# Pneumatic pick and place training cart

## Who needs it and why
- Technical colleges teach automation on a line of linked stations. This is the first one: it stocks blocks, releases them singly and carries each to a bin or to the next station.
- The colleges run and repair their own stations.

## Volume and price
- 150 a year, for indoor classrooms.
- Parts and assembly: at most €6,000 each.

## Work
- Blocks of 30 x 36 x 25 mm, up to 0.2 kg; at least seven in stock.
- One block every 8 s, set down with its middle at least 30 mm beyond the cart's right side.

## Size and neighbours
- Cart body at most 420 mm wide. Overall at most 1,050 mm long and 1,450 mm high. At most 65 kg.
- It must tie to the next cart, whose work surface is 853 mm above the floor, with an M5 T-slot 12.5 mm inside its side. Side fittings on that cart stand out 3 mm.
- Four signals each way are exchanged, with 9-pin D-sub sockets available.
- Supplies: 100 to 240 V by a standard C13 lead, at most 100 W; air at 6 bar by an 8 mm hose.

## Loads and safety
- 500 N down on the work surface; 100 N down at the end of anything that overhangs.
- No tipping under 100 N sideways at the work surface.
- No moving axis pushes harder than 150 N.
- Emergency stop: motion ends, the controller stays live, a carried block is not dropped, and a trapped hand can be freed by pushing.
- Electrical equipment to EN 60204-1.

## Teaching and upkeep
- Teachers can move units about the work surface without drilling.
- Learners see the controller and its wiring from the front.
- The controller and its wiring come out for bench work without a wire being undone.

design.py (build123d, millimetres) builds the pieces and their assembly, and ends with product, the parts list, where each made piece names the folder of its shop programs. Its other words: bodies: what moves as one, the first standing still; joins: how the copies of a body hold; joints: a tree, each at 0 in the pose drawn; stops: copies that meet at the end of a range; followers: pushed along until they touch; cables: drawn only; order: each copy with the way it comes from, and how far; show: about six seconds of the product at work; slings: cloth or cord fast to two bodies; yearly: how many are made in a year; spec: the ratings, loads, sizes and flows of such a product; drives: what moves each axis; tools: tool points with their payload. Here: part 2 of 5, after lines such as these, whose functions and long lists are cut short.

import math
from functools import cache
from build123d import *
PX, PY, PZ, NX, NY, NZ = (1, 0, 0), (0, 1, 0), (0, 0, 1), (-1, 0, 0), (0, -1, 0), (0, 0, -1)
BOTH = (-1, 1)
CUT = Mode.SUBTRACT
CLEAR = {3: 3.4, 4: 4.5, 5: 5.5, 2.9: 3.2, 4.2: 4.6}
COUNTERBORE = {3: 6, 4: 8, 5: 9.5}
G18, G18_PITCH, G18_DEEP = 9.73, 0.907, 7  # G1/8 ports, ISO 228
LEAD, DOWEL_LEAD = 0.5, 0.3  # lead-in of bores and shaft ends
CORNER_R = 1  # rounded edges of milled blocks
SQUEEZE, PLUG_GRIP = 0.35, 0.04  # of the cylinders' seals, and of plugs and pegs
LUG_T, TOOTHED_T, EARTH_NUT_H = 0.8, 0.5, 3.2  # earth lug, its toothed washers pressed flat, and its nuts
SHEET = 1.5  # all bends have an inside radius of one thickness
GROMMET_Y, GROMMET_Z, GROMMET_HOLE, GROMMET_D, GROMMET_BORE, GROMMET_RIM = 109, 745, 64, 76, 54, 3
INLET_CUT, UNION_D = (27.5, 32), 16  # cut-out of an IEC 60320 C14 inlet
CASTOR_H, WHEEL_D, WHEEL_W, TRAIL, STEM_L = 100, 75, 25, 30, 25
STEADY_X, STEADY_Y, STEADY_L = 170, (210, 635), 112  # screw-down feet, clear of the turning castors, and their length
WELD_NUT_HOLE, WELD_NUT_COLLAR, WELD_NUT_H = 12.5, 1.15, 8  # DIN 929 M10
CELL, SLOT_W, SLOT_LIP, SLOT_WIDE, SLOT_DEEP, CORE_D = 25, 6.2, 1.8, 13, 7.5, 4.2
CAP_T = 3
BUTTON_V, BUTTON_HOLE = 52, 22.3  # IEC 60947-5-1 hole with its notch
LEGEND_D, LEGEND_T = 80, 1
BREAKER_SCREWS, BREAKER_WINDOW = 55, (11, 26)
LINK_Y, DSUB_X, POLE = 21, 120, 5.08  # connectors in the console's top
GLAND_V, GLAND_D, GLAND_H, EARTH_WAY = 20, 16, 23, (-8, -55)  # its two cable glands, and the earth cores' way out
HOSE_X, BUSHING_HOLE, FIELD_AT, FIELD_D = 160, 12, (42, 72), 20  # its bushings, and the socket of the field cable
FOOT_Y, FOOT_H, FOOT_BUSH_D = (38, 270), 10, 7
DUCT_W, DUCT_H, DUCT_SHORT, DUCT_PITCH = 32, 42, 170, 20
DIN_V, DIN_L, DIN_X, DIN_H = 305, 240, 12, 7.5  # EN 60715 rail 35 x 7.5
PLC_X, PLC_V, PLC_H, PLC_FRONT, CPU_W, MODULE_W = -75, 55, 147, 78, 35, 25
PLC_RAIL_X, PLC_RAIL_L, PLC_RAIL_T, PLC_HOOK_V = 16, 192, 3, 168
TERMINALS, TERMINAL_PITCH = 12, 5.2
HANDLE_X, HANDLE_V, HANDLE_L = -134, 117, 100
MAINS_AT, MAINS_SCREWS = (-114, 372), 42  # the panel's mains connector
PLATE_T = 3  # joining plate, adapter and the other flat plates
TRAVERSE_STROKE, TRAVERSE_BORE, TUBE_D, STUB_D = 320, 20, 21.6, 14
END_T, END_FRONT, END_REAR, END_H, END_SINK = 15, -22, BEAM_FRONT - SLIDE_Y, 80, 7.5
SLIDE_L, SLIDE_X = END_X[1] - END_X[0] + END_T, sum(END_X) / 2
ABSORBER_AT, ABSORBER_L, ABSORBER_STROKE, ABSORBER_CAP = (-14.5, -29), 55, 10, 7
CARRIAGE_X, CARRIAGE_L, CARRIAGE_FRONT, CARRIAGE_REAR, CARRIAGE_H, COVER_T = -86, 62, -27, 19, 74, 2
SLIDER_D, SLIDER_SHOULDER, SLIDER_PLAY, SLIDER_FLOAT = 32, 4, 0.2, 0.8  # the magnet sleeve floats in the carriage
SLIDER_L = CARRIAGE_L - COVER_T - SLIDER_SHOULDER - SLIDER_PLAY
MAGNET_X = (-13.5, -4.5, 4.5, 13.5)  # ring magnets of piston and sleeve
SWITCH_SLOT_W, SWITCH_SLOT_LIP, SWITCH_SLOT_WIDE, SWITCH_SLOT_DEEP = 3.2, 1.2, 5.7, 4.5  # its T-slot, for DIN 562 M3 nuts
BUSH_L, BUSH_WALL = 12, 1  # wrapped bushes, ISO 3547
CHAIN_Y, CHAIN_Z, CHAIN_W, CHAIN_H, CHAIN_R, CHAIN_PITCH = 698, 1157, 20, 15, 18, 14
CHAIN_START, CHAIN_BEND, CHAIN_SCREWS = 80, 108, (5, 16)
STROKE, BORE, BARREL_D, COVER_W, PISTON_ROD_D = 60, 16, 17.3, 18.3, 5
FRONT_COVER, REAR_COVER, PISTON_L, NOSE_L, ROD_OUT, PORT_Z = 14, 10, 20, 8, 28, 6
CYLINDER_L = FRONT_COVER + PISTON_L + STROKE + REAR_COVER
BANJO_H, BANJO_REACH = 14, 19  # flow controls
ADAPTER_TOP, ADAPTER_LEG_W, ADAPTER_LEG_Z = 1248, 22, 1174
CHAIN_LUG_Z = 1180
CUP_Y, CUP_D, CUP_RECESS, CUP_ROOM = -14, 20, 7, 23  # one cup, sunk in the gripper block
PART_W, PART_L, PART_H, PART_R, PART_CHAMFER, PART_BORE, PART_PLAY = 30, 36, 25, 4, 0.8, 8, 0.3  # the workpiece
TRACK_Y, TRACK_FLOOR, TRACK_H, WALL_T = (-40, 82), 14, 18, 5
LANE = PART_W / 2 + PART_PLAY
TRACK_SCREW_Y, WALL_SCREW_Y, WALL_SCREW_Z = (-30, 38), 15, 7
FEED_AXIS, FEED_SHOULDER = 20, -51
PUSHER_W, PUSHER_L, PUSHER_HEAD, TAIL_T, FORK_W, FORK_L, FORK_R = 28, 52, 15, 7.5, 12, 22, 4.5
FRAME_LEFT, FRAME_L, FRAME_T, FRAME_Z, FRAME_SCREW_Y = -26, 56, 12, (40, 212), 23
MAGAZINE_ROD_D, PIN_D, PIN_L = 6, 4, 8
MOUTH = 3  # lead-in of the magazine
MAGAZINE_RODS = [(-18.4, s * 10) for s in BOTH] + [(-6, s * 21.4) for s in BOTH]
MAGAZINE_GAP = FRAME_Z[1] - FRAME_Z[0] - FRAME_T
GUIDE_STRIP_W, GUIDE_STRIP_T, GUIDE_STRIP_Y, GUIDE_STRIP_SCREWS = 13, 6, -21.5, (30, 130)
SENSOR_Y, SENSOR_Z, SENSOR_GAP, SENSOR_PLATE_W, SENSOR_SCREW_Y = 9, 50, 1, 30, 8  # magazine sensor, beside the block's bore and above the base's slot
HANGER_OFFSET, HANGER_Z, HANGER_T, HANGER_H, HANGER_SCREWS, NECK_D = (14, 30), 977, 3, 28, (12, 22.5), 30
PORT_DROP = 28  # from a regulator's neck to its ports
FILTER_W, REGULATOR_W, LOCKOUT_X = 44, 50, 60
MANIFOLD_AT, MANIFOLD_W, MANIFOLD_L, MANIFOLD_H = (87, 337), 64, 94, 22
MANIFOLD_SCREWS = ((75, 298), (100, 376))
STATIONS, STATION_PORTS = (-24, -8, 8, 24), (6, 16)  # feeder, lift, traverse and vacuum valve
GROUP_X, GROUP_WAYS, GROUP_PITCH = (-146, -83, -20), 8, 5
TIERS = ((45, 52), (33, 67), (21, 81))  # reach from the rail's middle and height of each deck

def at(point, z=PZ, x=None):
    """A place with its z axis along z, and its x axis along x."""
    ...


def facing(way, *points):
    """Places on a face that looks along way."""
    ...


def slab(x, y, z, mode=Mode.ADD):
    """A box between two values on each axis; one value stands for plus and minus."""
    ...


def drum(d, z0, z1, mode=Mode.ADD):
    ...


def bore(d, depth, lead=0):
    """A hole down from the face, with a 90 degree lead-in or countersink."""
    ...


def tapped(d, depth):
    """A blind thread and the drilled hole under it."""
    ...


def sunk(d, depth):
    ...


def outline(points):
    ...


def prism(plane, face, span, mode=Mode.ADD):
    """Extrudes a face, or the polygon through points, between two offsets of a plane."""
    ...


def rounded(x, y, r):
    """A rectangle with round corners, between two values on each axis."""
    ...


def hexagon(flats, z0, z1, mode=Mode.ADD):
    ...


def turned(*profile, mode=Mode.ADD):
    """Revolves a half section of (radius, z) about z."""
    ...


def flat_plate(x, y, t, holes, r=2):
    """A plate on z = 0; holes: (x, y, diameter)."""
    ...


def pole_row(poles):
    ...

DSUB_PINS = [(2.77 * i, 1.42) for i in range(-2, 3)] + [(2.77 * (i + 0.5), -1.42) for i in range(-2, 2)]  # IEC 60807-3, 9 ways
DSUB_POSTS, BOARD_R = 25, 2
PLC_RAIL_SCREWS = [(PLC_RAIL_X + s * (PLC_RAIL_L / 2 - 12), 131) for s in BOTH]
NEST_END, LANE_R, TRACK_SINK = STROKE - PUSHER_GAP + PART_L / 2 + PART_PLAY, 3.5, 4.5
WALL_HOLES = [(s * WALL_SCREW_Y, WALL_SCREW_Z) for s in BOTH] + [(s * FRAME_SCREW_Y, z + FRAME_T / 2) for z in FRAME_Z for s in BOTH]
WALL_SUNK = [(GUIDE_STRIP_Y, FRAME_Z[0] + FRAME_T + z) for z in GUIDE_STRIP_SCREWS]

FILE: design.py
def make_track():
    """The lane runs from the pusher under the magazine, and ends in the nest."""
    with BuildPart() as track:
        prism(Plane.XY, rounded(LANE + WALL_T, TRACK_Y, CORNER_R), (0, TRACK_H))
        prism(Plane.XY, rounded(LANE, (TRACK_Y[0] - 10, NEST_END), LANE_R), (TRACK_FLOOR, TRACK_H), CUT)
        slab((LANE, LANE + WALL_T), FRAME_L / 2 + PART_PLAY, (0, TRACK_H), CUT)  # seat of the magazine's wall
        with Locations(*[(0, y, TRACK_FLOOR) for y in TRACK_SCREW_Y]):
            bore(CLEAR[4], TRACK_FLOOR)
            bore(COUNTERBORE[4], TRACK_SINK)
        with facing(PX, *[(LANE, s * WALL_SCREW_Y, WALL_SCREW_Z) for s in BOTH]):
            tapped(4, 8.5)
    return track.part


PUSHER_LOW, PUSHER_TOP = TRACK_FLOOR + 0.2 - FEED_AXIS, TRACK_FLOOR + PART_H - 0.5 - FEED_AXIS


def make_pusher():
    """The stack rests on its forked tail while it is out. Origin: on the rod's axis, in its face."""
    with BuildPart() as pusher:
        prism(Plane.XY, rounded(PUSHER_W / 2, (-PUSHER_L, 0), CORNER_R), (PUSHER_LOW, PUSHER_TOP))
        slab(PUSHER_W, (-PUSHER_L, -PUSHER_HEAD), (PUSHER_LOW, PUSHER_TOP - TAIL_T), CUT)
        prism(Plane.XY, rounded(FORK_W / 2, (-PUSHER_L - 10, FORK_L - PUSHER_L), FORK_R), (0, PUSHER_TOP), CUT)
        with facing(PY, (0, 0, 0)):
            bore(5, PUSHER_HEAD)
    return pusher.part


def make_magazine_wall():
    top = FRAME_Z[1] + FRAME_T
    with BuildPart() as wall:
        prism(Plane.XY, rounded(FRAME_L / 2, (0, top), 2), (0, WALL_T))
        prism(Plane.YZ, [(top - MOUTH, 0), (top, 0), (top, MOUTH)], FRAME_L, CUT)
        with Locations(*[(y, z, WALL_T) for y, z in WALL_HOLES]):
            bore(CLEAR[4], WALL_T)
        with Locations(*[(y, z, WALL_T) for y, z in WALL_SUNK]):
            sunk(3, WALL_T)
    return wall.part


def make_magazine_frame():
    """The rods stand in its top. The upper one lies upside down, so that its chamfer is the magazine's mouth."""
    with BuildPart() as frame:
        prism(Plane.XY, rounded((FRAME_LEFT, LANE), FRAME_L / 2, CORNER_R), (0, FRAME_T))
        prism(Plane.XY, rounded((-LANE, LANE + 10), PART_L / 2 + PART_PLAY, LANE_R), (0, FRAME_T), CUT)
        chamfer([e for e in frame.edges(Select.LAST).group_by(Axis.Z)[0] if abs(e.center().Y) < PART_L / 2 + 1], MOUTH)
        with Locations(*[(x, y, FRAME_T) for x, y in MAGAZINE_RODS]):
            bore(PIN_D, PIN_L + 0.5)
        with facing(PX, *[(LANE, s * FRAME_SCREW_Y, FRAME_T / 2) for s in BOTH]):
            tapped(4, 8.5)
    return frame.part


PIN_PLAY = 0.15


def make_magazine_rod():
    r, pin, top = MAGAZINE_ROD_D / 2, (PIN_D - PIN_PLAY) / 2, MAGAZINE_GAP
    with BuildPart() as rod:
        turned((0, -PIN_L), (pin - LEAD, -PIN_L), (pin, LEAD - PIN_L), (pin, 0), (r, 0), (r, top), (pin, top), (pin, top + PIN_L - LEAD), (pin - LEAD, top + PIN_L), (0, top + PIN_L))
    return rod.part


def make_guide_strip():
    with BuildPart() as strip:
        slab((-GUIDE_STRIP_W, 0), GUIDE_STRIP_T / 2, (0.5, MAGAZINE_GAP - 0.5))
        with facing(PX, *[(0, 0, z) for z in GUIDE_STRIP_SCREWS]):
            tapped(3, 8.5)
    return strip.part


def make_sensor_plate():
    holes = [(0, SENSOR_Z, 8.3)] + [(s * SENSOR_SCREW_Y, 0, CLEAR[5]) for s in BOTH]
    return flat_plate(SENSOR_PLATE_W / 2 + 1, (-9, SENSOR_Z + 10), PLATE_T, holes)


def make_workpiece():
    """A valve body: the cup takes it by its plain top, and its chamfers lead it past the magazine's joints."""
    with BuildPart() as block:
        prism(Plane.XY, rounded(PART_W / 2, PART_L / 2, PART_R), (0, PART_H))
        chamfer(block.edges().group_by(Axis.Z)[0] + block.edges().group_by(Axis.Z)[-1], PART_CHAMFER)
        with facing(PX, (PART_W / 2, 0, 8)):
            bore(PART_BORE, PART_W)
    return block.part


# ---------------------------------------------------------------- Fasteners

HEADS = {"cap": {3: (5.5, 3, 2.5), 4: (7, 4, 3), 5: (8.5, 5, 4)}, "button": {3: (5.7, 1.65, 2), 4: (7.6, 2.2, 2.5), 5: (9.5, 2.75, 3)},
         "sunk": {3: (6.72, 1.86, 2)}, "tapping": {2.9: (5.5, 2.4, 2), 4.2: (8, 3.5, 3)}}  # across, high, socket


def make_screw(kind, d, length):
    (head, high, socket), r = HEADS[kind][d], d / 2
    head /= 2
    tip = [(0, -length), (0.1 * d, -length), (r, 0.8 * d - length)] if kind == "tapping" else [(0, -length), (0.76 * r, -length), (r, 0.12 * d - length)]
    crown = {"cap": [(r, 0), (head, 0), (head, 0.9 * high), (0.9 * head, high), (0, high)],
             "button": [(r, 0), (head, 0), (head, 0.15 * high), (0.9 * head, 0.4 * high), (0.68 * head, 0.77 * high), (0.42 * head, high), (0, high)],
             "tapping": [(r, 0), (head, 0), (head, 0.58 * high), (0.86 * head, 0.83 * high), (0.65 * head, high), (0, high)],
             "sunk": [(r, -high), (head, 0), (0, 0)]}[kind]
    top = crown[-1][1]
    with BuildPart() as screw:
        turned(*tip, *crown)
        if kind == "tapping":
            with PolarLocations(0, 2, angular_range=180):
                slab(0.7 * socket, 0.13 * socket, (0.45 * high, high), CUT)
        else:
            hexagon(socket, top - 0.55 * high, top, CUT)
    return screw.part


def make_set_screw():
    with BuildPart() as screw:
        turned((0, -8), (1.9, -8), (2.5, -7.4), (2.5, 0), (0, 0))
        hexagon(2.5, -3, 0, CUT)
    return screw.part


def make_nut(d, flats, high):
    with BuildPart() as nut:
        hexagon(flats, 0, high)
        drum(d, 0, high, CUT)
    return nut.part


def make_weld_nut():
    """Its collar centres it in the sheet; the three pips are melted down."""
    with BuildPart() as nut:
        hexagon(17, 0, WELD_NUT_H)
        drum(WELD_NUT_HOLE - 0.1, -WELD_NUT_COLLAR, 0)
        drum(10, -WELD_NUT_COLLAR, WELD_NUT_H, CUT)
    return nut.part


def make_square_nut():
    with BuildPart() as nut:
        slab(2.75, 2.75, (-1.8, 0))
        drum(3, -1.8, 0, CUT)
    return nut.part


def make_slot_nut():
    """Hammer nut for slot 6, turned and tight; the slot runs along x. Its spring stands on the slot's floor and keeps it where it is put."""
    half, wide, thick, rib = 5, 2.9, 3.1, 1.3
    with BuildPart() as nut:
        for y, span in ((half, (-thick, 0)), (wide, (0, rib))):
            plan = outline([(-wide, -y), (wide, -y), (wide, y), (-wide, y)])
            prism(Plane.XY, plan.fillet_2d(0.9 * wide, [v for v in plan.vertices() if v.X * v.Y > 0]), span)
        for s in BOTH:
            prism(Plane.YZ, [(s * half, 1 - thick), (s * half, -thick), (s * (half - 1), -thick)], wide, CUT)
        drum(5, -thick, rib, CUT)
        drum(2 * wide - 0.1, SLOT_LIP - SLOT_DEEP, -thick)
        drum(5.1, SLOT_LIP - SLOT_DEEP, -thick, CUT)
    return nut.part


def make_sleeve(d, hole, length):
    """Standoffs, collars, magnets and other plain rings, on z = 0."""
    with BuildPart() as sleeve:
        drum(d, 0, length)
        if hole:
            drum(hole, 0, length, CUT)
    return sleeve.part


def make_dowel():
    with BuildPart() as dowel:
        turned((0, 0), (1.2, 0), (1.5, 0.3), (1.5, 11.7), (1.2, 12), (0, 12))
    return dowel.part


def make_bush(d):
    """Wrapped from strip, with its joint; on z = 0."""
    out = d + 2 * BUSH_WALL  # free, it is 0.03 to 0.07 larger than its reamed H7 seat; drawn as fitted
    with BuildPart() as bush:
        drum(out, 0, BUSH_L)
        chamfer(bush.edges().filter_by(GeomType.CIRCLE), 0.6, 0.6 * math.tan(math.radians(20)), reference=bush.faces().filter_by(GeomType.CYLINDER)[0])
        drum(d, 0, BUSH_L, CUT)
        chamfer(bush.edges().filter_by(GeomType.CIRCLE).filter_by(lambda e: abs(e.radius - d / 2) < 0.01), 0.2 * BUSH_WALL)
        slab(0.05 + 0.004 * out, (-out, 0), (0, BUSH_L), CUT)
    return bush.part


def make_o_ring():
    with BuildPart() as ring:
        Torus(3.75, 0.75)
    return ring.part


def make_thumb_screw():
    with BuildPart() as screw:
        turned((0, -8), (2.5, -8), (2.5, 0), (5, 0), (5, 7.5), (10, 7.5), (10, 11), (9.5, 11.5), (0, 11.5))
    return screw.part


def make_ring_terminal():
    with BuildPart() as lug:
        drum(8, 0, LUG_T)
        slab((0, 9), 2, (0, LUG_T))
        with facing(PX, (7, 0, 2)):
            drum(4, 0, 7)
            drum(2.6, 0, 7, CUT)
        drum(4.3, 0, LUG_T, CUT)
    return lug.part


def make_end_cap(cells):
    with BuildPart() as cap:
        prism(Plane.XY, rounded(cells * CELL / 2, CELL / 2, 1.5), (0, CAP_T))
        drum(CORE_D + 2 * PLUG_GRIP, -6, 0)  # its ribs stand 0.3 proud, and are drawn pressed flat
        if cells > 1:  # the outer pegs are diamonds, and only keep it from turning
            for x in (-CELL, CELL):
                prism(Plane.XY, [(x - 1, 0), (x, -1.9), (x + 1, 0), (x, 1.9)], (-6, 0))
    return cap.part


# ---------------------------------------------------------------- Bought parts of the cart

AXLE_Z = WHEEL_D / 2 - CASTOR_H
HUB_W, FORK_T = 29, 2.5


def make_castor_head():
    with BuildPart() as head:
        turned((0, -10), (8.5, -10), (8.5, -8), (6, -8), (6, -5), (22, -5), (22, -2), (20, 0), (5, 0), (5, STEM_L - 1), (4, STEM_L), (0, STEM_L))
    return head.part


def make_castor_fork():
    with BuildPart() as fork:
        drum(44, -5.2 - FORK_T, -5.2)
        for s in BOTH:
            span = sorted((s * HUB_W / 2, s * (HUB_W / 2 + FORK_T)))
            prism(Plane.XZ, [(-15, -5.2), (15, -5.2), (TRAIL + 10, AXLE_Z), (TRAIL + 5, AXLE_Z - 9), (TRAIL - 8, AXLE_Z - 7), (-15, -14)], span)
        with facing(PY, (TRAIL, 0, AXLE_Z)):
            drum(8, -22, 22)
            for s in BOTH:
                drum(14, s * 19, s * 22)
        drum(12.2, -8, -5, CUT)
    return fork.part


def make_castor_wheel():
    with BuildPart() as wheel:
        with facing(PY, (TRAIL, 0, AXLE_Z)):
            drum(WHEEL_D, -WHEEL_W / 2, WHEEL_W / 2)
            fillet(wheel.edges().filter_by(GeomType.CIRCLE), 5)
            for s in BOTH:
                drum(0.74 * WHEEL_D, s * WHEEL_W / 4, s * WHEEL_W / 2, CUT)
            drum(18, 0.2 - HUB_W / 2, HUB_W / 2 - 0.2)
            drum(8.2, -HUB_W, HUB_W, CUT)
    return wheel.part


def make_castor_brake():
    """A tread lever on the axle, which cams the fork's leg against the hub."""
    side, tread = HUB_W / 2 + FORK_T, (TRAIL - 66, AXLE_Z - 15)
    with BuildPart() as lever:
        prism(Plane.XZ, [(TRAIL + 22, AXLE_Z + 12), (TRAIL - 10, AXLE_Z + 10), (tread[0], tread[1] + 4), (tread[0], tread[1] - 4), (TRAIL + 8, AXLE_Z - 10)], (side, side + 2))
        with facing(NY, (tread[0], -side, tread[1])):
            drum(13, -4, 10)
        with facing(NY, (TRAIL, -side, AXLE_Z)):
            drum(8, 0, 2, CUT)
    return lever.part


def make_levelling_foot():
    """Drawn screwed down, on the floor at z = 0; it can be screwed up by 15."""
    with BuildPart() as foot:
        turned((0, 0), (15, 0), (15, 6), (11, 10), (5, 10), (5, STEADY_L - 1), (4, STEADY_L), (0, STEADY_L))
        hexagon(17, 10, 22)
    return foot.part


def make_grommet():
    r, hole, rim = GROMMET_BORE / 2, GROMMET_HOLE / 2, GROMMET_D / 2
    with BuildPart() as grommet:
        turned((r, -14), (hole - 2, -14), (hole + 0.6, -SHEET - 1), (hole + 0.6, -SHEET), (hole - 0.1, -SHEET), (hole - 0.1, 0), (rim, 0), (rim, GROMMET_RIM), (r, GROMMET_RIM))
        fillet(grommet.edges().filter_by(GeomType.CIRCLE).group_by(Axis.Z)[-1], 2.5)
    return grommet.part


def make_mains_inlet():
    wide, high = INLET_CUT[0] / 2, INLET_CUT[1] / 2
    pins = ((-7, 3), (7, 3), (0, 7))
    with BuildPart() as inlet:
        prism(Plane.XY, rounded(15.5, 18, 2), (0, 3))
        prism(Plane.XY, rounded(wide - 0.2, high - 0.2, 2.3), (-24, 0))
        prism(Plane.XY, [(-12.3, -3.3), (12.3, -3.3), (12.3, 8.3), (7.3, 13.3), (-7.3, 13.3), (-12.3, 8.3)], (-13.5, 3), CUT)
        with Locations(*pins):
            slab(1, 2, (-14, 1.5))
            slab(0.4, 3.15, (-32, -24))
        for s in BOTH:
            prism(Plane.XZ, [(s * (wide - 0.5), -SHEET - 0.1), (s * (wide + 0.7), -SHEET - 0.1), (s * (wide - 0.5), -SHEET - 7)], 4)
        slab(12, (-14, -6), (2, 3), CUT)  # fuse drawer
    return inlet.part


BOOT_END, BOOT_GRIP, BOOT_NECK, BOOT_EARTH = -60, 0.8, 10, (9, 10)


def make_inlet_boot():
    """Stretched over the inlet's back, it covers the live tabs; its neck closes on the cable's sheath."""
    wide, high = INLET_CUT[0] / 2 - 0.2, INLET_CUT[1] / 2 - 0.2
    with BuildPart() as boot:
        prism(Plane.XY, rounded(wide + 1.5, high + 1.5, 3.5), (BOOT_END, -10))
        prism(Plane.XY, rounded(wide - BOOT_GRIP, high - BOOT_GRIP, 1.5), (BOOT_END + 1.5, -10), CUT)
        drum(CLIP_D + 3, BOOT_END - BOOT_NECK, BOOT_END)
        drum(CLIP_D, BOOT_END - BOOT_NECK, BOOT_END + 1.5, CUT)
        with facing(NZ, (*BOOT_EARTH, BOOT_END)):
            bore(3, 1.5)
    return boot.part


def make_bushing():
    """Its groove takes the sheet, whose top lies on z = 0."""
    r, hole, rim = CLIP_D / 2 + 0.25, BUSHING_HOLE / 2, BUSHING_HOLE / 2 + 1.5
    with BuildPart() as bushing:
        turned((r, -SHEET - 2), (hole, -SHEET - 2), (hole + 0.7, -SHEET), (hole, -SHEET), (hole, 0), (rim, 0), (rim, 1), (hole, 2), (r, 2))
    return bushing.part


def make_gland():
    with BuildPart() as gland:
        drum(GLAND_D, -8, 9)
        hexagon(19, 0, 5)
        hexagon(19, 8, 16)
        turned((0, 16), (9.3, 16), (8.8, 20), (6, GLAND_H), (0, GLAND_H))
        drum(CLIP_D, -8, GLAND_H, CUT)
    return gland.part


FIELD_REAR, FIELD_THREAD, FIELD_PLUG_L = 12, 20, 50


def make_field_socket():
    """Its flange lies on z = 0; the cores leave upward."""
    with BuildPart() as socket:
        drum(FIELD_D, -FIELD_THREAD, 0)
        hexagon(FIELD_D + 4, 0, 3)
        drum(FIELD_D - 2, 3, FIELD_REAR)
        drum(FIELD_D - 4, 4, FIELD_REAR, CUT)
        drum(FIELD_D - 4, -FIELD_THREAD, 8 - FIELD_THREAD, CUT)
        slab(1, (FIELD_D / 2 - 3, FIELD_D / 2 - 1), (-FIELD_THREAD, 8 - FIELD_THREAD))  # key
    return socket.part


def make_field_plug():
    """Its coupling ring seats on the socket's end, at z = 0; the cable leaves along +z."""
    with BuildPart() as plug:
        turned((FIELD_D / 2, -8), (13, -8), (13, 8), (10.5, 10), (10.5, FIELD_PLUG_L - 12), (7, FIELD_PLUG_L), (CLIP_D / 2, FIELD_PLUG_L), (CLIP_D / 2, 20), (0, 20), (0, 0), (FIELD_D / 2, 0))
    return plug.part


CONNECTOR_H, CONNECTOR_PLUG_H, CONNECTOR_EAR = 40, 88, 2


def make_mains_connector():
    """The pins lie deep in a keyed shroud; the cores leave to the left, straight into the duct."""
    with BuildPart() as base:
        prism(Plane.XY, rounded(8, MAINS_SCREWS / 2 + 6, 3), (0, CONNECTOR_EAR))
        prism(Plane.XY, rounded(8, 15, 2), (0, CONNECTOR_H))
        prism(Plane.XY, [(-6, -13), (6, -13), (6, 9), (2, 13), (-6, 13)], (CONNECTOR_H - 12, CONNECTOR_H), CUT)
        slab((-8, -2), 4, (8, 12), CUT)
        with Locations(*[(0, s * MAINS_SCREWS / 2, CONNECTOR_EAR) for s in BOTH]):
            bore(CLEAR[4.2], CONNECTOR_EAR)
    return base.part


def make_mains_plug():
    with BuildPart() as plug:
        prism(Plane.XY, [(-6 - PLUG_GRIP, -13), (6, -13), (6, 9), (2, 13), (-6 - PLUG_GRIP, 13)], (CONNECTOR_H - 12, CONNECTOR_H))
        prism(Plane.XY, rounded(8, 15, 2), (CONNECTOR_H, CONNECTOR_PLUG_H - 10))
        drum(CLIP_D + 5, CONNECTOR_PLUG_H - 10, CONNECTOR_PLUG_H)  # cord grip
        drum(CLIP_D, CONNECTOR_PLUG_H - 20, CONNECTOR_PLUG_H, CUT)
    return plug.part


CLIP_D, CLIP_W, CLIP_T, CLIP_LINER, CLIP_SCREW, CLIP_END = 8, 12, 0.8, 1.5, 12.5, 18.5
CLIP_AXIS, CLIP_GRIP = CLIP_D / 2 + CLIP_LINER + CLIP_T, 2 * CLIP_T


def make_clip_band():
    """A P-clip on z = 0, drawn shut; the cable runs along y."""
    with BuildPart() as band:
        with facing(PY, (0, 0, CLIP_AXIS)):
            drum(2 * CLIP_AXIS, -CLIP_W / 2, CLIP_W / 2)
        prism(Plane.XY, rounded((0, CLIP_END), CLIP_W / 2, 2), (0, CLIP_GRIP))
        with facing(PY, (0, 0, CLIP_AXIS)):
            drum(2 * (CLIP_AXIS - CLIP_T), -CLIP_W, CLIP_W, CUT)
        with Locations((CLIP_SCREW, 0, CLIP_GRIP)):
            bore(5.3, CLIP_GRIP)
    return band.part


def make_clip_liner():
    with BuildPart() as liner:
        with facing(PY, (0, 0, CLIP_AXIS)):
            drum(CLIP_D + 2 * CLIP_LINER, -CLIP_W / 2 - 1.2, CLIP_W / 2 + 1.2)
            drum(CLIP_D, -CLIP_W, CLIP_W, CUT)
    return liner.part


def make_air_union():
    with BuildPart() as union:
        hexagon(19, 0, 6)
        drum(UNION_D, -22, 12)
        drum(6, -22, 12, CUT)
        drum(8.2, -22, -8, CUT)
        drum(8.2, -2, 12, CUT)
    return union.part


def make_rubber_foot():
    with BuildPart() as foot:
        turned((FOOT_BUSH_D / 2, 0), (8.5, 0), (10, FOOT_H), (FOOT_BUSH_D / 2, FOOT_H))
    return foot.part


# ---------------------------------------------------------------- Controls, each on the panel's front at z = 0

BEZEL_D, BEZEL_H, BUTTON_TRAVEL, MUSHROOM_TRAVEL = 29.5, 11, 4, 5


def make_control_barrel():
    with BuildPart() as barrel:
        turned((0, -18), (11, -18), (11, 0), (BEZEL_D / 2, 0), (BEZEL_D / 2, BEZEL_H - 2), (BEZEL_D / 2 - 2, BEZEL_H), (0, BEZEL_H))
        drum(23, 1, BEZEL_H, CUT)
        slab(1.5, (10, 12.2), (-1.2, 0))  # key for the notch
    return barrel.part


def make_button():
    with BuildPart() as button:
        drum(22.8, 1 + BUTTON_TRAVEL, BEZEL_H + 1)
        fillet(button.edges().sort_by(Axis.Z)[-1], 0.8)
    return button.part


def make_selector_handle():
    with BuildPart() as handle:
        drum(22.8, 1, BEZEL_H + 2)
        prism(Plane.XY, rounded(3.5, 13, 3), (BEZEL_H + 1, 25))
        fillet(handle.edges().group_by(Axis.Z)[-1], 1)
    return handle.part


def make_mushroom():
    with BuildPart() as head:
        drum(40, 20, 39)
        fillet(head.edges().group_by(Axis.Z)[-1], 9)
        fillet(head.edges().group_by(Axis.Z)[0], 1.5)
        drum(22.8, 1 + MUSHROOM_TRAVEL, 21)
    return head.part


def make_ring_nut():
    with BuildPart() as nut:
        drum(28, 0, 5)
        with PolarLocations(14, 12):
            drum(2, 0, 5, CUT)
        drum(22, 0, 5, CUT)
    return nut.part


CONTACT_DEEP, CONTACT_AT = 50, (10, 14)


def make_contact_blocks():
    with BuildPart() as blocks:
        prism(Plane.XY, rounded(15, 20, 2), (-24, -14))
        drum(22, -18, -14, CUT)
        with GridLocations(2 * CONTACT_AT[0], 0, 2, 1):
            slab(4.8, 19, (-CONTACT_DEEP, -24))
        with GridLocations(2 * CONTACT_AT[0], 2 * CONTACT_AT[1], 2, 2):
            drum(6, -CONTACT_DEEP, 3 - CONTACT_DEEP, CUT)
    return blocks.part


def make_legend_disc():
    with BuildPart() as disc:
        drum(LEGEND_D, 0, LEGEND_T)
        drum(BUTTON_HOLE, 0, LEGEND_T, CUT)
        slab(1.6, (0, 13), (0, LEGEND_T), CUT)
    return disc.part


BREAKER_W, BREAKER_L, BREAKER_DEEP, GUARD_T = 19, 64, 40, 3


def make_breaker_body():
    with BuildPart() as body:
        slab(BREAKER_W / 2, BREAKER_L / 2, (-BREAKER_DEEP, -SHEET))
        slab(4.2, 12, (-12, -SHEET), CUT)
        with Locations(*[(0, s * BREAKER_SCREWS / 2, -SHEET) for s in BOTH]):
            bore(3, 8)
        with facing(PX, (0, 0, -6)):
            drum(3, -5, 5)  # the toggle's pin
        with GridLocations(9, 40, 2, 2):
            drum(5, -BREAKER_DEEP, 3 - BREAKER_DEEP, CUT)
        with facing(NZ, (0, 0, -BREAKER_DEEP)):
            bore(3, 9)  # insert for a terminal cover
    return body.part


def make_breaker_toggle():
    with BuildPart() as toggle:
        with Locations(Pos(0, 0, -6) * Rot(22, 0, 0)):
            slab(4, 2.5, (0, 19))
        with facing(PX, (0, 0, -6)):
            drum(10, -4, 4)
            drum(3.1, -4, 4, CUT)
    return toggle.part


def make_breaker_guard():
    """Its cheeks take a padlock."""
    with BuildPart() as guard:
        prism(Plane.YZ, [(-32, 0), (32, 0), (32, 5), (16, 16), (-16, 16), (-32, 5)], 10)
        slab(6, 32, (GUARD_T, 16), CUT)
        slab(BREAKER_WINDOW[0] / 2, BREAKER_WINDOW[1] / 2, (0, GUARD_T), CUT)
        with Locations(*[(0, s * BREAKER_SCREWS / 2, GUARD_T) for s in BOTH]):
            bore(CLEAR[3], GUARD_T)
        with facing(PX, (10, 4, 10)):
            bore(6, 20)
    return guard.part


HEADER_H = 12


def make_header(poles):
    with BuildPart() as header:
        slab(poles * POLE / 2 + 1, 4.3, (0, HEADER_H))
        slab(poles * POLE / 2, (-3.3, 2.3), (3, HEADER_H), CUT)
        with Locations(*[(x, 0) for x in pole_row(poles)]):
            drum(1.3, -3.5, 0)
    return header.part


def make_plug(poles, high):
    half = poles * POLE / 2
    with BuildPart() as plug:
        slab(half, (-3.3 - PLUG_GRIP, 2.3), (3, HEADER_H))
        prism(Plane.YZ, [(-6, HEADER_H), (6, HEADER_H), (6, high), (-3, high), (-6, high - 7)], half)
        with Locations(*[(x, 1.5, high) for x in pole_row(poles)]):
            bore(3, 5)
        with facing(NY, *[(x, -6, high - 11) for x in pole_row(poles)]):
            bore(3.2, 3)
        with Locations(*[(x, -6) for x in pole_row(poles - 1)]):
            slab(0.25, 0.5, (HEADER_H, high - 7), CUT)
    return plug.part


def make_d_sub():
    shell = outline([(-7.4, -4.1), (7.4, -4.1), (8.8, 4.1), (-8.8, 4.1)])
    with BuildPart() as socket:
        slab(9.5, 5, (0, 5.5))
        prism(Plane.XY, rounded(15.4, 6.25, 1), (5.5, 6.3))
        prism(Plane.XY, shell.fillet_2d(2, shell.vertices()), (6.3, 12.3))
        with GridLocations(DSUB_POSTS, 0, 2, 1):
            drum(4.7, 0, 12)
            drum(2.5, 8, 12, CUT)
        with Locations(*DSUB_PINS):
            drum(0.9, -3.5, 0)
            drum(1.1, 8, 12.3, CUT)
    return socket.part


# ---------------------------------------------------------------- Rails, ducts and what clips on them

def duct_slots(length):
    count = int(length // DUCT_PITCH)
    return [DUCT_PITCH * (i - (count - 1) / 2) for i in range(count)]


DUCT_FLOOR = 2


def make_duct(length, wide, high, screws, neck=8):
    """neck: the width of its slots between the fingers' heads."""
    half, side = wide / 2 - 1.5, [(4, 7), (4, high - 13), (neck / 2, high - 9), (neck / 2, high)]
    with BuildPart() as duct:
        slab(length / 2, half, (0, high - 1.5))
        slab(length / 2, half - 1.5, (DUCT_FLOOR, high), CUT)
        with GridLocations(0, 2 * half, 1, 2):
            slab(length / 2, 0.6, (high - 6.1, high - 4.5), CUT)  # grooves for the lid
        with BuildSketch(Plane.XZ):
            with Locations(*[(x, 0) for x in duct_slots(length)]):
                Polygon(*side, *[(-x, z) for x, z in side[::-1]], align=None)
        extrude(amount=half, both=True, mode=CUT)
        with Locations(*[(x, 0, DUCT_FLOOR) for x in screws]):
            bore(CLEAR[5], DUCT_FLOOR)
    return duct.part


def make_duct_lid(length, wide, high):
    half = wide / 2
    lip = [(half, high), (half, high - 6), (half - 1.4, high - 6), (half - 2, high - 4.6), (half - 1.4, high - 4.6), (half - 1.4, high - 1.5)]
    with BuildPart() as lid:
        prism(Plane.YZ, lip + [(-y, z) for y, z in lip[::-1]], length / 2)
    return lid.part


def make_din_rail(length, screws):
    side = [(13.5, 0), (13.5, DIN_H - 1), (17.5, DIN_H - 1), (17.5, DIN_H), (12.5, DIN_H), (12.5, 1)]
    with BuildPart() as rail:
        prism(Plane.YZ, side + [(-y, z) for y, z in side[::-1]], length / 2)
        with Locations(*[(x, 0, 1) for x in screws]):
            bore(CLEAR[5], 1)
    return rail.part


def rail_clip(half):
    """Sprung hooks under the lips of a 35 mm rail whose back lies on z = 0."""
    for s in BOTH:
        prism(Plane.YZ, [(s * y, DIN_H + z) for y, z in ((17.5, 0), (19, 0), (19, -4), (18, -4), (16.9, -1.6), (16.9, -1), (17.5, -1))], half)


def make_plc_rail():
    """Origin: the middle of the rail that the modules hook on."""
    low, top, lip = PLC_V - 3 - PLC_HOOK_V, PLC_V + PLC_H - PLC_HOOK_V, PLC_RAIL_T + DIN_H
    with BuildPart() as rail:
        slab(PLC_RAIL_L / 2, (low, top), (0, PLC_RAIL_T))
        slab(PLC_RAIL_L / 2, 13.5, (0, lip))
        slab(PLC_RAIL_L / 2, 17.5, (lip - 1, lip))
        slab(PLC_RAIL_L / 2, 11, (PLC_RAIL_T + 3, lip), CUT)
        slab(PLC_RAIL_L / 2, (low + 4, low + 26), (0, lip))
        slab(PLC_RAIL_L / 2, (low + 11, low + 17), (PLC_RAIL_T, lip), CUT)
        with Locations(*[(x - PLC_RAIL_X, v - PLC_HOOK_V, PLC_RAIL_T) for x, v in PLC_RAIL_SCREWS]):
            bore(CLEAR[5], PLC_RAIL_T)
    return rail.part


MODULE_LOW, MODULE_FRONT = PLC_V - PLC_HOOK_V, PLC_FRONT - PLC_RAIL_T
DISPLAY, LABEL = ((-14, 14), (MODULE_LOW + 82, MODULE_LOW + 132)), ((-7, 6), (MODULE_LOW + 18, MODULE_LOW + 132))


def plc_case(wide, window):
    half, top = wide / 2 - 0.1, MODULE_LOW + PLC_H
    prism(Plane.YZ, [(MODULE_LOW, DIN_H), (top, DIN_H), (top, MODULE_FRONT - 5), (top - 10, MODULE_FRONT), (MODULE_LOW + 12, MODULE_FRONT), (MODULE_LOW, MODULE_FRONT - 3)], half)
    rail_clip(half)
    slab(*window, (MODULE_FRONT - 1, MODULE_FRONT), CUT)
    slab(10, (MODULE_LOW, MODULE_LOW + 6), (MODULE_FRONT - 22, MODULE_FRONT - 6), CUT)  # way in for the wires
    with Locations((0, MODULE_LOW + 14), (0, top - 12)):
        slab(half, 0.3, (MODULE_FRONT - 1, MODULE_FRONT), CUT)  # seams of the front door
    with Locations((0, top - 5, MODULE_FRONT - 2.5)), GridLocations(5, 0, 3, 1):
        slab(1.2, 1, 1, CUT)  # status lamps


def make_plc_processor():
    with BuildPart() as cpu:
        plc_case(CPU_W, DISPLAY)
        with Locations((0, MODULE_LOW + 54, MODULE_FRONT)), PolarLocations(9, 4):
            drum(6, 0, 1)  # cursor keys
        with Locations((0, MODULE_LOW + 25, MODULE_FRONT)), GridLocations(16, 0, 2, 1):
            slab(5, 3, (0, 1))
    return cpu.part


def make_plc_module():
    with BuildPart() as module:
        plc_case(MODULE_W, LABEL)
        with Locations((0, MODULE_LOW + 75, MODULE_FRONT)), GridLocations(19, 7, 2, 16):
            slab(1, 1.2, (-1, 0), CUT)  # channel lamps
    return module.part


def make_pane(window):
    with BuildPart() as pane:
        slab(*window, (MODULE_FRONT - 1, MODULE_FRONT))
    return pane.part


SUPPLY_W, SUPPLY_H, SUPPLY_FRONT, SUPPLY_TERMINALS = 52, 112, 85, 42


def make_power_supply():
    with BuildPart() as case:
        prism(Plane.XY, rounded(SUPPLY_W / 2, SUPPLY_H / 2, 2), (DIN_H, SUPPLY_FRONT))
        rail_clip(SUPPLY_W / 2 - 4)
        with Locations((0, 0, 46)), GridLocations(SUPPLY_W, 8, 2, 11):
            slab(1.5, 1.5, 22, CUT)  # vents
        with Locations((0, 0, SUPPLY_FRONT)), GridLocations(0, 2 * SUPPLY_TERMINALS, 1, 2):
            slab(19, 8, (-6, 0), CUT)
        with Locations((20, 14, SUPPLY_FRONT), (20, 22, SUPPLY_FRONT)):
            bore(4, 2)  # lamp and trimmer
    return case.part


MAINS_WAYS, OUTPUT_WAYS = (-12, 0, 12), (-14, -6, 6, 14)


def make_supply_terminals():
    with BuildPart() as block:
        slab(19, 8, (-6, 5))
        with Locations(*[(x, 0) for x in MAINS_WAYS]):
            slab(5, 8, (0, 5), CUT)
            drum(7, 0, 3)
            slab(3.5, 0.5, (2, 3), CUT)
    return block.part


def make_terminal_cover():
    """It shuts the mains screws in on all sides, and is prised off with a screwdriver; the cores pass three notches of 3 mm."""
    with BuildPart() as cover:
        prism(Plane.XY, rounded(20.5, 9.5, 1.5), (0, 6.5))
        slab(19, 8, (0, 5), CUT)
        with Locations(*[(x, 0) for x in MAINS_WAYS]):
            slab(1.5, (-9.5, 0), (0, 3), CUT)
    return cover.part


def make_output_terminals():
    with BuildPart() as block:
        slab(19, 8, (-6, 4))
        slab(1, 8, (-3, 4), CUT)
        with Locations(*[(x, 0) for x in OUTPUT_WAYS]):
            slab(3.4, (-5, 8), (0, 4), CUT)
            drum(6, 0, 3)
            slab(3, 0.5, (2, 3), CUT)
    return block.part


def way_row(ways, pitch):
    return [pitch * (i - (ways - 1) / 2) for i in range(ways)]


STRIP_HALF, STRIP_FRONT, STRIP_ENTRY = 21, 45, 28


def make_terminal_strip():
    half, side = TERMINALS * TERMINAL_PITCH / 2, [(STRIP_HALF, DIN_H), (STRIP_HALF, STRIP_FRONT - 9), (13, STRIP_FRONT)]
    with BuildPart() as strip:
        prism(Plane.YZ, side + [(-y, z) for y, z in side[::-1]], half)
        rail_clip(half)
        slab(half - 0.6, 3.5, (STRIP_FRONT - 4, STRIP_FRONT), CUT)
        for s in BOTH:
            with Locations(*[(x, s * 8.5, STRIP_FRONT) for x in way_row(TERMINALS, TERMINAL_PITCH)]):
                bore(3.8, 8)
            with facing((0, s, 0), *[(x, s * STRIP_HALF, STRIP_ENTRY) for x in way_row(TERMINALS, TERMINAL_PITCH)]):
                bore(3.5, 5)
        with Locations(*[(x, 0) for x in way_row(TERMINALS - 1, TERMINAL_PITCH)]):
            slab(0.2, STRIP_HALF, (STRIP_FRONT - 0.5, STRIP_FRONT), CUT)  # seams between the terminals
    return strip.part


def make_jumper(ways):
    with BuildPart() as jumper:
        slab(ways * TERMINAL_PITCH / 2 - 0.6, 3.5, (STRIP_FRONT - 4, STRIP_FRONT + 2))
    return jumper.part


CONTACTOR_SPLIT, CONTACTOR_FRONT, POLE_X, POLE_ENTRY, COIL_X, COIL_ENTRY = 50, 80, (-13, 0, 13), 62, (-7, 7), 42


def make_contactor_coil():
    with BuildPart() as coil:
        prism(Plane.XY, rounded(22.5, 40, 2), (DIN_H, CONTACTOR_SPLIT))
        rail_clip(20)
        with Locations(*[(x, 35.5, CONTACTOR_SPLIT) for x in COIL_X]):
            bore(6.5, 4)  # coil terminals
        with facing(PY, *[(x, 40, COIL_ENTRY) for x in COIL_X]):
            bore(4, 5)
        slab(9, 5, (CONTACTOR_SPLIT, CONTACTOR_FRONT + 2))  # the contact carrier shows in the front
        with GridLocations(18, 0, 2, 1):
            slab(2.5, 12, (CONTACTOR_SPLIT, CONTACTOR_FRONT + 1))
    return coil.part


def make_contactor_head():
    with BuildPart() as head:
        prism(Plane.XY, rounded(22.5, 31, 1.5), (CONTACTOR_SPLIT, CONTACTOR_FRONT))
        slab(9, 5, (CONTACTOR_SPLIT, CONTACTOR_FRONT), CUT)
        with GridLocations(18, 0, 2, 1):
            slab(2.5, 12, (CONTACTOR_SPLIT, CONTACTOR_FRONT), CUT)
        for s in BOTH:
            with Locations(*[(x, s * 24, CONTACTOR_FRONT) for x in POLE_X]):
                bore(7, 12)
            with facing((0, s, 0), *[(x, s * 31, POLE_ENTRY) for x in POLE_X]):
                bore(5, 6)
    return head.part


def make_fuse_holder():
    with BuildPart() as holder:
        prism(Plane.YZ, [(-30, DIN_H), (30, DIN_H), (30, 34), (20, 34), (18, 48), (-18, 48), (-20, 34), (-30, 34)], 15)
        rail_clip(15)
        with GridLocations(15, 0, 2, 1):
            slab(5.5, 14, (48, 51))
        with Locations((0, 0, 34)), GridLocations(15, 50, 2, 2):
            bore(5, 5)
        for s in BOTH:
            with facing((0, s, 0), (-7.5, s * 30, 24), (7.5, s * 30, 24)):
                bore(5, 6)
    return holder.part


def make_handle():
    half, out, bend = HANDLE_L / 2, 30, 9
    with BuildPart() as handle:
        with BuildLine(Plane.YZ) as path:
            FilletPolyline((-half, 0), (-half, out), (half, out), (half, 0), radius=bend)
        with BuildSketch():
            with Locations((0, -half)):
                Circle(3.5)
        sweep(path=path.line)
        with facing(NZ, (0, -half, 0), (0, half, 0)):
            bore(4, 10)
    return handle.part


def make_terminal_group():
    """Eight triple-deck terminals; wires go in at the ends of each deck."""
    half, ways = GROUP_WAYS * GROUP_PITCH / 2, way_row(GROUP_WAYS, GROUP_PITCH)
    side = [(TIERS[0][0], DIN_H)]
    for (reach, high), inner in zip(TIERS, (TIERS[1][0], TIERS[2][0], 9)):
        side += [(reach, high - 4), (reach - 3, high), (inner, high)]
    side.append((9, TIERS[2][1] - 10))
    with BuildPart() as group:
        prism(Plane.YZ, side + [(-y, z) for y, z in side[::-1]], half)
        rail_clip(half)
        for s in BOTH:
            with facing((0, s, 0), *[(x, s * reach, high - 9) for x in ways for reach, high in TIERS]):
                bore(3.2, 4)
        with Locations(*[(x, s * (reach - 7.5), high) for x in ways for reach, high in TIERS for s in BOTH]):
            bore(3.2, 3)
        with Locations(*[(x, s * reach, high) for x in way_row(GROUP_WAYS - 1, GROUP_PITCH) for reach, high in TIERS for s in BOTH]):
            slab(0.2, 3.5, (-14, 0), CUT)  # seams between the terminals
    return group.part

# ---------------------------------------------------------------- Cylinders

def make_traverse_tube():
    """Along z about its middle: a closed tube with a ported stub at each end."""
    end, shoulder = SLIDE_L / 2, SLIDE_L / 2 - END_T - 0.2
    with BuildPart() as tube:
        drum(TUBE_D, -shoulder, shoulder)
        drum(STUB_D - 0.05, -end, end)
        chamfer([e for e in tube.edges().filter_by(GeomType.CIRCLE) if abs(abs(e.center().Z) - end) < 0.01], LEAD)
        drum(TRAVERSE_BORE, 8 - shoulder, shoulder - 8, CUT)
        drum(2.5, -end, end, CUT)
        for s in BOTH:
            drum(5, s * end, s * (end - 6), CUT)
    return tube.part


INNER_MAGNET, OUTER_MAGNET, MAGNET_W, SEAL_X = (19.4, 8), (29.5, 22.2), 6, 22


def make_traverse_piston():
    with BuildPart() as piston:
        drum(TRAVERSE_BORE - 0.1, -SLIDER_L / 2, SLIDER_L / 2)
        for z, d, wide in [(z, INNER_MAGNET[1], MAGNET_W) for z in MAGNET_X] + [(s * SEAL_X, 15, 3) for s in BOTH]:
            turned((d / 2, z - wide / 2), (TRAVERSE_BORE, z - wide / 2), (TRAVERSE_BORE, z + wide / 2), (d / 2, z + wide / 2), mode=CUT)
    return piston.part


def make_traverse_slider():
    with BuildPart() as slider:
        drum(SLIDER_D - SLIDER_FLOAT, -SLIDER_L / 2, SLIDER_L / 2)
        chamfer(slider.edges().filter_by(GeomType.CIRCLE), LEAD)
        drum(TUBE_D + 0.1, -SLIDER_L, SLIDER_L, CUT)
        with Locations(*[(0, 0, z) for z in MAGNET_X]):
            drum(OUTER_MAGNET[0], -MAGNET_W / 2, MAGNET_W / 2, CUT)
    return slider.part


ROD_BUSH, ROD_SEAL = (8, 2, NOSE_L), (9, -4, -1)  # diameter, from, to


def make_cylinder_body(boss):
    """The shoulder lies on z = 0, the rod points to +z and the ports face +y. Without a rear boss the rear port is axial."""
    half, rear = COVER_W / 2, -CYLINDER_L
    with BuildPart() as body:
        drum(BARREL_D, rear, 0)
        for span in ((-FRONT_COVER, 0), (rear, rear + REAR_COVER)):
            prism(Plane.XY, rounded(half, half, 4), span)
        drum(10, rear - NOSE_L if boss else 0, NOSE_L)
        drum(BORE, rear + REAR_COVER, -FRONT_COVER, CUT)
        drum(PISTON_ROD_D + 1.5, -FRONT_COVER, NOSE_L, CUT)
        drum(*ROD_BUSH, CUT)
        drum(*ROD_SEAL, CUT)
        drum(2.5, rear + 4, rear + REAR_COVER, CUT)
        with Locations(*cylinder_ports(boss)):
            bore(5, 4.5)
            bore(2, half)
    return body.part


def cylinder_ports(boss):
    """The rod side's port, then the rear one."""
    return [at((0, COVER_W / 2, -PORT_Z - 1), PY, PZ), at((0, COVER_W / 2, 5 - CYLINDER_L), PY, PZ) if boss else at((0, 0, -CYLINDER_L), NZ)]


PISTON_Z = REAR_COVER - CYLINDER_L + 0.1
PISTON_RINGS = {"seal": (BORE + 2 * SQUEEZE, 11, 2, 3), "magnet": (15.5, 8, 7.5, 4), "band": (BORE - 0.04, 14, 13.5, 4)}  # outside, inside, from the piston's back, width


def make_piston_rod():
    """Drawn in."""
    with BuildPart() as rod:
        drum(BORE - 0.3, PISTON_Z, PISTON_Z + PISTON_L - 0.2)
        for _, d, z, wide in PISTON_RINGS.values():
            z += PISTON_Z
            turned((d / 2, z), (BORE, z), (BORE, z + wide), (d / 2, z + wide), mode=CUT)
        drum(PISTON_ROD_D, PISTON_Z, ROD_OUT)
        chamfer(rod.edges().group_by(Axis.Z)[-1], LEAD)
    return rod.part


def make_piston_ring(kind):
    d, hole, z, wide = PISTON_RINGS[kind]
    with BuildPart() as ring:
        drum(d, PISTON_Z + z, PISTON_Z + z + wide)
        drum(hole, PISTON_Z, 0, CUT)
    return ring.part


def make_rod_ring(ring, play):
    with BuildPart() as part:
        drum(*ring)
        drum(PISTON_ROD_D + play, *ring[1:], CUT)
    return part.part


SWITCH_L, BAND_W, BAND_T, BAND_SEAT = 22, 5, 0.3, 5


def make_band_switch():
    """A reed switch that lies on the barrel; its lead leaves along -z."""
    r = BARREL_D / 2
    with BuildPart() as switch:
        prism(Plane.XY, rounded(5, (r - 1, r + 8), 0.5), SWITCH_L / 2)
        drum(BARREL_D, -SWITCH_L, SWITCH_L, CUT)
        slab(5, (r + BAND_SEAT, r + 8), BAND_W / 2, CUT)
    return switch.part


def make_switch_band():
    r, top = BARREL_D / 2, BARREL_D / 2 + BAND_SEAT
    with BuildPart() as band:
        for t, mode in ((BAND_T, Mode.ADD), (0, CUT)):
            x, y = 5 + t, top + t
            turn = math.atan2(y, x) - math.acos((r + t) / math.hypot(x, y))
            tangent = ((r + t) * math.cos(turn), (r + t) * math.sin(turn))
            with BuildSketch():
                with BuildLine():
                    Polyline(tangent, (x, y), (-x, y), (-tangent[0], tangent[1]))
                    ThreePointArc((-tangent[0], tangent[1]), (0, -r - t), tangent)
                make_face()
            extrude(amount=BAND_W / 2, both=True, mode=mode)
    return band.part


def make_rail_switch():
    with BuildPart() as switch:
        slab(13, 3.5, (0, 6))
        with GridLocations(16, 0, 2, 1):
            slab(5, SWITCH_SLOT_W / 2 - 0.1, (-1, 0))  # keys in the rail's slot
        with Locations((0, 0, 6)):
            bore(CLEAR[3], 6)
    return switch.part


def make_absorber_body():
    with BuildPart() as body:
        drum(10, -ABSORBER_L, 0)
        chamfer(body.edges().filter_by(GeomType.CIRCLE), 0.6)
        drum(3.1, -ABSORBER_STROKE - 8.5, 0, CUT)
        slab(5, 0.6, (-ABSORBER_L, 2 - ABSORBER_L), CUT)
    return body.part


def make_absorber_plunger():
    with BuildPart() as plunger:
        drum(3, -8, ABSORBER_STROKE)
        drum(8, ABSORBER_STROKE, ABSORBER_STROKE + ABSORBER_CAP)
        chamfer(plunger.edges().group_by(Axis.Z)[-1], 0.8)
    return plunger.part


def make_sensor():
    with BuildPart() as sensor:
        drum(8, -32, 0)
        drum(5, -38, -32)
    return sensor.part


def make_cable_chain():
    """Origin: under the middle of its bend, in the lower run. It ends in a lug on the trough and one on the adapter."""
    start, end, top = CHAIN_START - CHAIN_BEND, CARRIAGE_X - CARRIAGE_L / 2 - CHAIN_BEND, 2 * CHAIN_R
    half, high = CHAIN_W / 2, CHAIN_H / 2
    joints = [Pos(-x, 0, top) for x in range(0, int(-end) - 24, CHAIN_PITCH)] + [Pos(0, 0, CHAIN_R) * Rot(0, a, 0) * Pos(0, 0, CHAIN_R) for a in (45, 90, 135, 180)]
    with BuildPart() as chain:
        for y, z, mode in ((half, high, Mode.ADD), (half - 2.5, high - 1.8, CUT)):
            with BuildSketch(Plane.XZ):
                with BuildLine():
                    for r in (z, -z):
                        Line((start, -r), (0, -r))
                        ThreePointArc((0, -r), (CHAIN_R + r, CHAIN_R), (0, top + r))
                        Line((0, top + r), (end, top + r))
                    Line((start, -z), (start, z))
                    Line((end, top - z), (end, top + z))
                make_face()
            extrude(amount=y, both=True, mode=mode)
        with Locations(*joints):
            slab(2.5, half - 2.5, high + 1, CUT)  # gaps between the cross bars
            with Locations((0, 0, high), (0, 0, -high)):
                slab(0.8, half, 3.5, CUT)  # and between the links
        slab((start, start + ADAPTER_LEG_W), (half, half + 10), (-high, 3 - high))
        with Locations(*[(start + x, half + 5, 3 - high) for x in CHAIN_SCREWS]):
            bore(CLEAR[3], 3)
        slab((end, end + ADAPTER_LEG_W), (-half, 2.5 - half), (ADAPTER_LEG_Z - CHAIN_Z, top))
        with facing(PY, *[(end + x, 2.5 - half, CHAIN_LUG_Z - CHAIN_Z) for x in CHAIN_SCREWS]):
            bore(CLEAR[3], 2.5)
    return chain.part


# ---------------------------------------------------------------- Air fittings and units

def make_flow_control_stud():
    with BuildPart() as stud:
        turned((0, -4), (2.5, -4), (2.5, 0), (3.5, 0), (3.5, 21), (1.5, 21), (1.5, 24), (3.2, 24), (3.2, 27), (0, 27))
        hexagon(8, 0, 3)
        hexagon(7, 19, 21)
        drum(2, -4, BANJO_H + 1, CUT)
        with facing(PX, (4, 0, BANJO_H)):
            bore(2, 4)
    return stud.part


def make_flow_control_banjo():
    """The tube goes in from +x."""
    with BuildPart() as banjo:
        drum(10, 8, 19)
        with facing(PX, (0, 0, BANJO_H)):
            drum(8, 0, BANJO_REACH)
            drum(2, 0, BANJO_REACH, CUT)
            drum(4.2, 7, BANJO_REACH, CUT)
        drum(7, 8, 19, CUT)
    return banjo.part


ELBOWS = {4: (5, 4, 8, 8, 7.5, 14), 6: (G18, 6, 12, 11, 11, 20), 8: (G18, 6, 14, 14, 18, 28)}  # tube: thread, its length, flats, body, height of the axis, reach


def make_elbow(tube):
    """It seats on z = 0; the tube goes in from +x."""
    d, long, flats, body, high, reach = ELBOWS[tube]
    with BuildPart() as elbow:
        drum(d, -long, 0)
        hexagon(flats, 0, 3)
        drum(body - 0.5, 0, high + body / 2)
        fillet(elbow.edges().group_by(Axis.Z)[-1], body / 4)
        with facing(PX, (0, 0, high)):
            drum(body - 1, 0, reach - 2)
            drum(tube + 3, 0, reach)
            drum(0.6 * tube, 0, reach, CUT)
            drum(tube + 0.2, reach / 3, reach, CUT)
        drum(0.55 * tube, -long, high + 1, CUT)
    return elbow.part


def make_cup_fitting():
    with BuildPart() as fitting:
        turned((1.1, -7), (2.25, -7), (2.25, -6.6), (2.9, -5), (2.25, -5), (2.25, 0), (2.5, 0), (2.5, 4), (2, 4.5), (1.1, 4.5))
        hexagon(8, -3, 0)
        drum(2.2, -7, 0, CUT)
    return fitting.part


def make_cup():
    with BuildPart() as cup:
        turned((2.25, -3), (4.25, -3), (4.25, -6.2), (7.7, -8.4), (CUP_D / 2, -11.5), (CUP_D / 2, -12), (9.3, -12), (7, -9.8), (1.4, -9.8), (1.4, -7), (2.25, -7), (2.25, -6.6), (2.9, -5), (2.25, -5))
    return cup.part


def regulator_body(wide, low):
    """Origin: between its G1/8 ports, which lie on x."""
    half = wide / 2
    prism(Plane.XY, rounded(half, half - 1, 7), (-low, 14))
    turned((0, 14), (half - 1, 14), (half - 1, PORT_DROP - 4), (half - 3, PORT_DROP), (NECK_D / 2, PORT_DROP), (NECK_D / 2, PORT_DROP + 12), (0, PORT_DROP + 12))
    drum(8, PORT_DROP, PORT_DROP + 24)  # adjusting screw
    with Locations((0, 0, 14)), GridLocations(wide - 11, wide - 13, 2, 2):
        bore(5, 3)  # bonnet screws
    for s in BOTH:
        with facing((s, 0, 0), (s * half, 0, 0)):
            bore(G18, G18_DEEP + 1)
            bore(5, half)


BOWL_THREAD = 30


def make_filter_regulator_body():
    with BuildPart() as body:
        regulator_body(FILTER_W, 29)
        slab(13.5, (-25, -20), 13.5)  # the square gauge that is built in
        with facing(NY, (0, -25, 0)):
            bore(22, 1)
            drum(4, -1, 0)
            with Locations(Rot(0, 0, 220)):
                slab((0, 9), 0.5, (-1, -0.4))
        drum(5, -29, 0, CUT)
        drum(BOWL_THREAD, -29, -22, CUT)
    return body.part


def make_filter_bowl():
    with BuildPart() as bowl:
        drum(34, -79, -29)
        fillet(bowl.edges().group_by(Axis.Z)[0], 9)
        drum(9, -86, -79)  # drain cock
        drum(5, -94, -86)  # and its barb
        drum(BOWL_THREAD, -29, -23)
        drum(26, -70, -23, CUT)
        with Locations((0, 0, -50)), PolarLocations(17, 4, 70):
            slab(2, 4.5, 17, CUT)  # windows of the guard
    return bowl.part


def make_regulator_body():
    with BuildPart() as body:
        regulator_body(REGULATOR_W, 24)
        with facing(NY, (0, 1 - REGULATOR_W / 2, 0)):
            bore(G18, G18_DEEP + 1)
            bore(3, REGULATOR_W / 2)
    return body.part


def make_regulator_nut():
    low, high = PORT_DROP + HANGER_T, PORT_DROP + 12
    with BuildPart() as nut:
        drum(42, low, high)
        with PolarLocations(21.5, 8):
            drum(4, low + 2, high, CUT)
        drum(NECK_D, low, high, CUT)
    return nut.part


def make_regulator_knob(d, high):
    low = PORT_DROP + 12
    with BuildPart() as knob:
        drum(d, low, low + high)
        fillet(knob.edges().group_by(Axis.Z)[-1], 2)
        with PolarLocations(d / 2 + 0.8, 6):
            drum(2.6, low + 4, low + high, CUT)
        drum(8, low, low + 12, CUT)
    return knob.part


DIAL_Z = 27


def make_gauge_case():
    with BuildPart() as case:
        drum(G18, -G18_DEEP, 0)
        slab(7, 7, (0, 6))
        drum(42, 6, DIAL_Z + 3)
        fillet(case.edges().group_by(Axis.Z)[-1], 1)
        drum(38, DIAL_Z - 1, DIAL_Z + 3, CUT)
    return case.part


def make_gauge_dial():
    with BuildPart() as dial:
        drum(38, DIAL_Z - 1, DIAL_Z)
        drum(1.5, DIAL_Z, DIAL_Z + 1)  # the pointer's arbor
        with PolarLocations(15.5, 11, -45, 297):
            slab(2, 0.35, (DIAL_Z - 0.3, DIAL_Z), CUT)
    return dial.part


def make_gauge_pointer():
    with BuildPart() as pointer:
        drum(5, DIAL_Z, DIAL_Z + 1.5)
        prism(Plane.XY.rotated((0, 0, 225)), [(-7, -1.3), (15, -0.3), (15, 0.3), (-7, 1.3)], (DIAL_Z + 0.6, DIAL_Z + 1.2))
        drum(1.5, DIAL_Z, DIAL_Z + 1, CUT)
    return pointer.part


NIPPLE_L, ELBOW_DROP, LOCKOUT_H, INLET_L = 17, 24, 39, 20


def make_nipple():
    with BuildPart() as nipple:
        drum(G18, -G18_DEEP, NIPPLE_L + G18_DEEP)
        hexagon(14, 0, 9)
        drum(11, 9, NIPPLE_L)
        drum(6, -G18_DEEP, NIPPLE_L + G18_DEEP, CUT)
    return nipple.part


STREET_REACH = LOCKOUT_X - FILTER_W / 2 - NIPPLE_L


def make_street_elbow():
    """Origin: where its two bores meet."""
    with BuildPart() as elbow:
        prism(Plane.XZ, rounded((-STREET_REACH, 9), (-12, 9), 3), 8.5)
        drum(13, -ELBOW_DROP, -12)
        drum(G18, -ELBOW_DROP - G18_DEEP, -ELBOW_DROP)
        drum(6, -ELBOW_DROP - G18_DEEP, 3, CUT)
        with facing(NX, (-STREET_REACH, 0, 0)):
            bore(G18, G18_DEEP + 1)
            bore(5.5, STREET_REACH)
    return elbow.part


def make_lockout_body():
    """Origin: the port in its top."""
    with BuildPart() as body:
        prism(Plane.XY, rounded((-21, 19), 17, 2), (-LOCKOUT_H, 0))
        drum(6, -LOCKOUT_H, 0, CUT)
        bore(G18, G18_DEEP + 1)
        drum(G18, -LOCKOUT_H, G18_DEEP + 1 - LOCKOUT_H, CUT)
        slab((-14, 5), (-17, 13), (-28, -20), CUT)
    return body.part


def make_lockout_slide():
    with BuildPart() as slide:
        slab((-14, 5), (-26, 13), (-28, -20))
        prism(Plane.YZ, rounded((-38, -22), (-32, -16), 3), (-16, 3))
        drum(6, -28, -20, CUT)
    return slide.part


def make_inlet_fitting():
    with BuildPart() as fitting:
        drum(G18, -G18_DEEP, 6)
        hexagon(14, 6, 14)
        drum(15, 14, INLET_L)
        drum(6, -G18_DEEP, INLET_L, CUT)
        drum(8.2, 7, INLET_L, CUT)
    return fitting.part


VALVE_H, SOLENOID_END, SILENCER_X, MANIFOLD_CLAMP = 28, 59, 24, 3


def make_manifold():
    side, front = MANIFOLD_W / 2, -MANIFOLD_L / 2
    with BuildPart() as base:
        slab(side, MANIFOLD_L / 2, (0, MANIFOLD_H))
        with facing(NY, (0, front, MANIFOLD_H / 2)):
            drum(14, 0, 5)
            drum(8.2, -10, 5, CUT)
            bore(6, MANIFOLD_L - 12)
        with facing(NY, *[(s * SILENCER_X, front, MANIFOLD_H / 2) for s in BOTH]):
            drum(11, 0, 16)  # silencers
        for y in STATIONS:
            for z in STATION_PORTS:
                with facing(NX, (-side, y, z)):
                    drum(9, 0, 3)
                    drum(6.2 if y == STATIONS[-1] else 4.2, -10, 3, CUT)
            with Locations((0, y, MANIFOLD_H)):
                bore(3, MANIFOLD_H / 2)
        with Locations(*[(x - MANIFOLD_AT[0], y - MANIFOLD_AT[1], MANIFOLD_H) for x, y in MANIFOLD_SCREWS]):
            bore(10.5, MANIFOLD_H - MANIFOLD_CLAMP)
            bore(CLEAR[5], MANIFOLD_H)
    return base.part


def make_valve():
    with BuildPart() as valve:
        slab(MANIFOLD_W / 2, 7.5, (0, VALVE_H))
        with Locations((-10, 3.5, VALVE_H), (10, -3.5, VALVE_H)):
            drum(5, 0, 1)  # its screws
    return valve.part
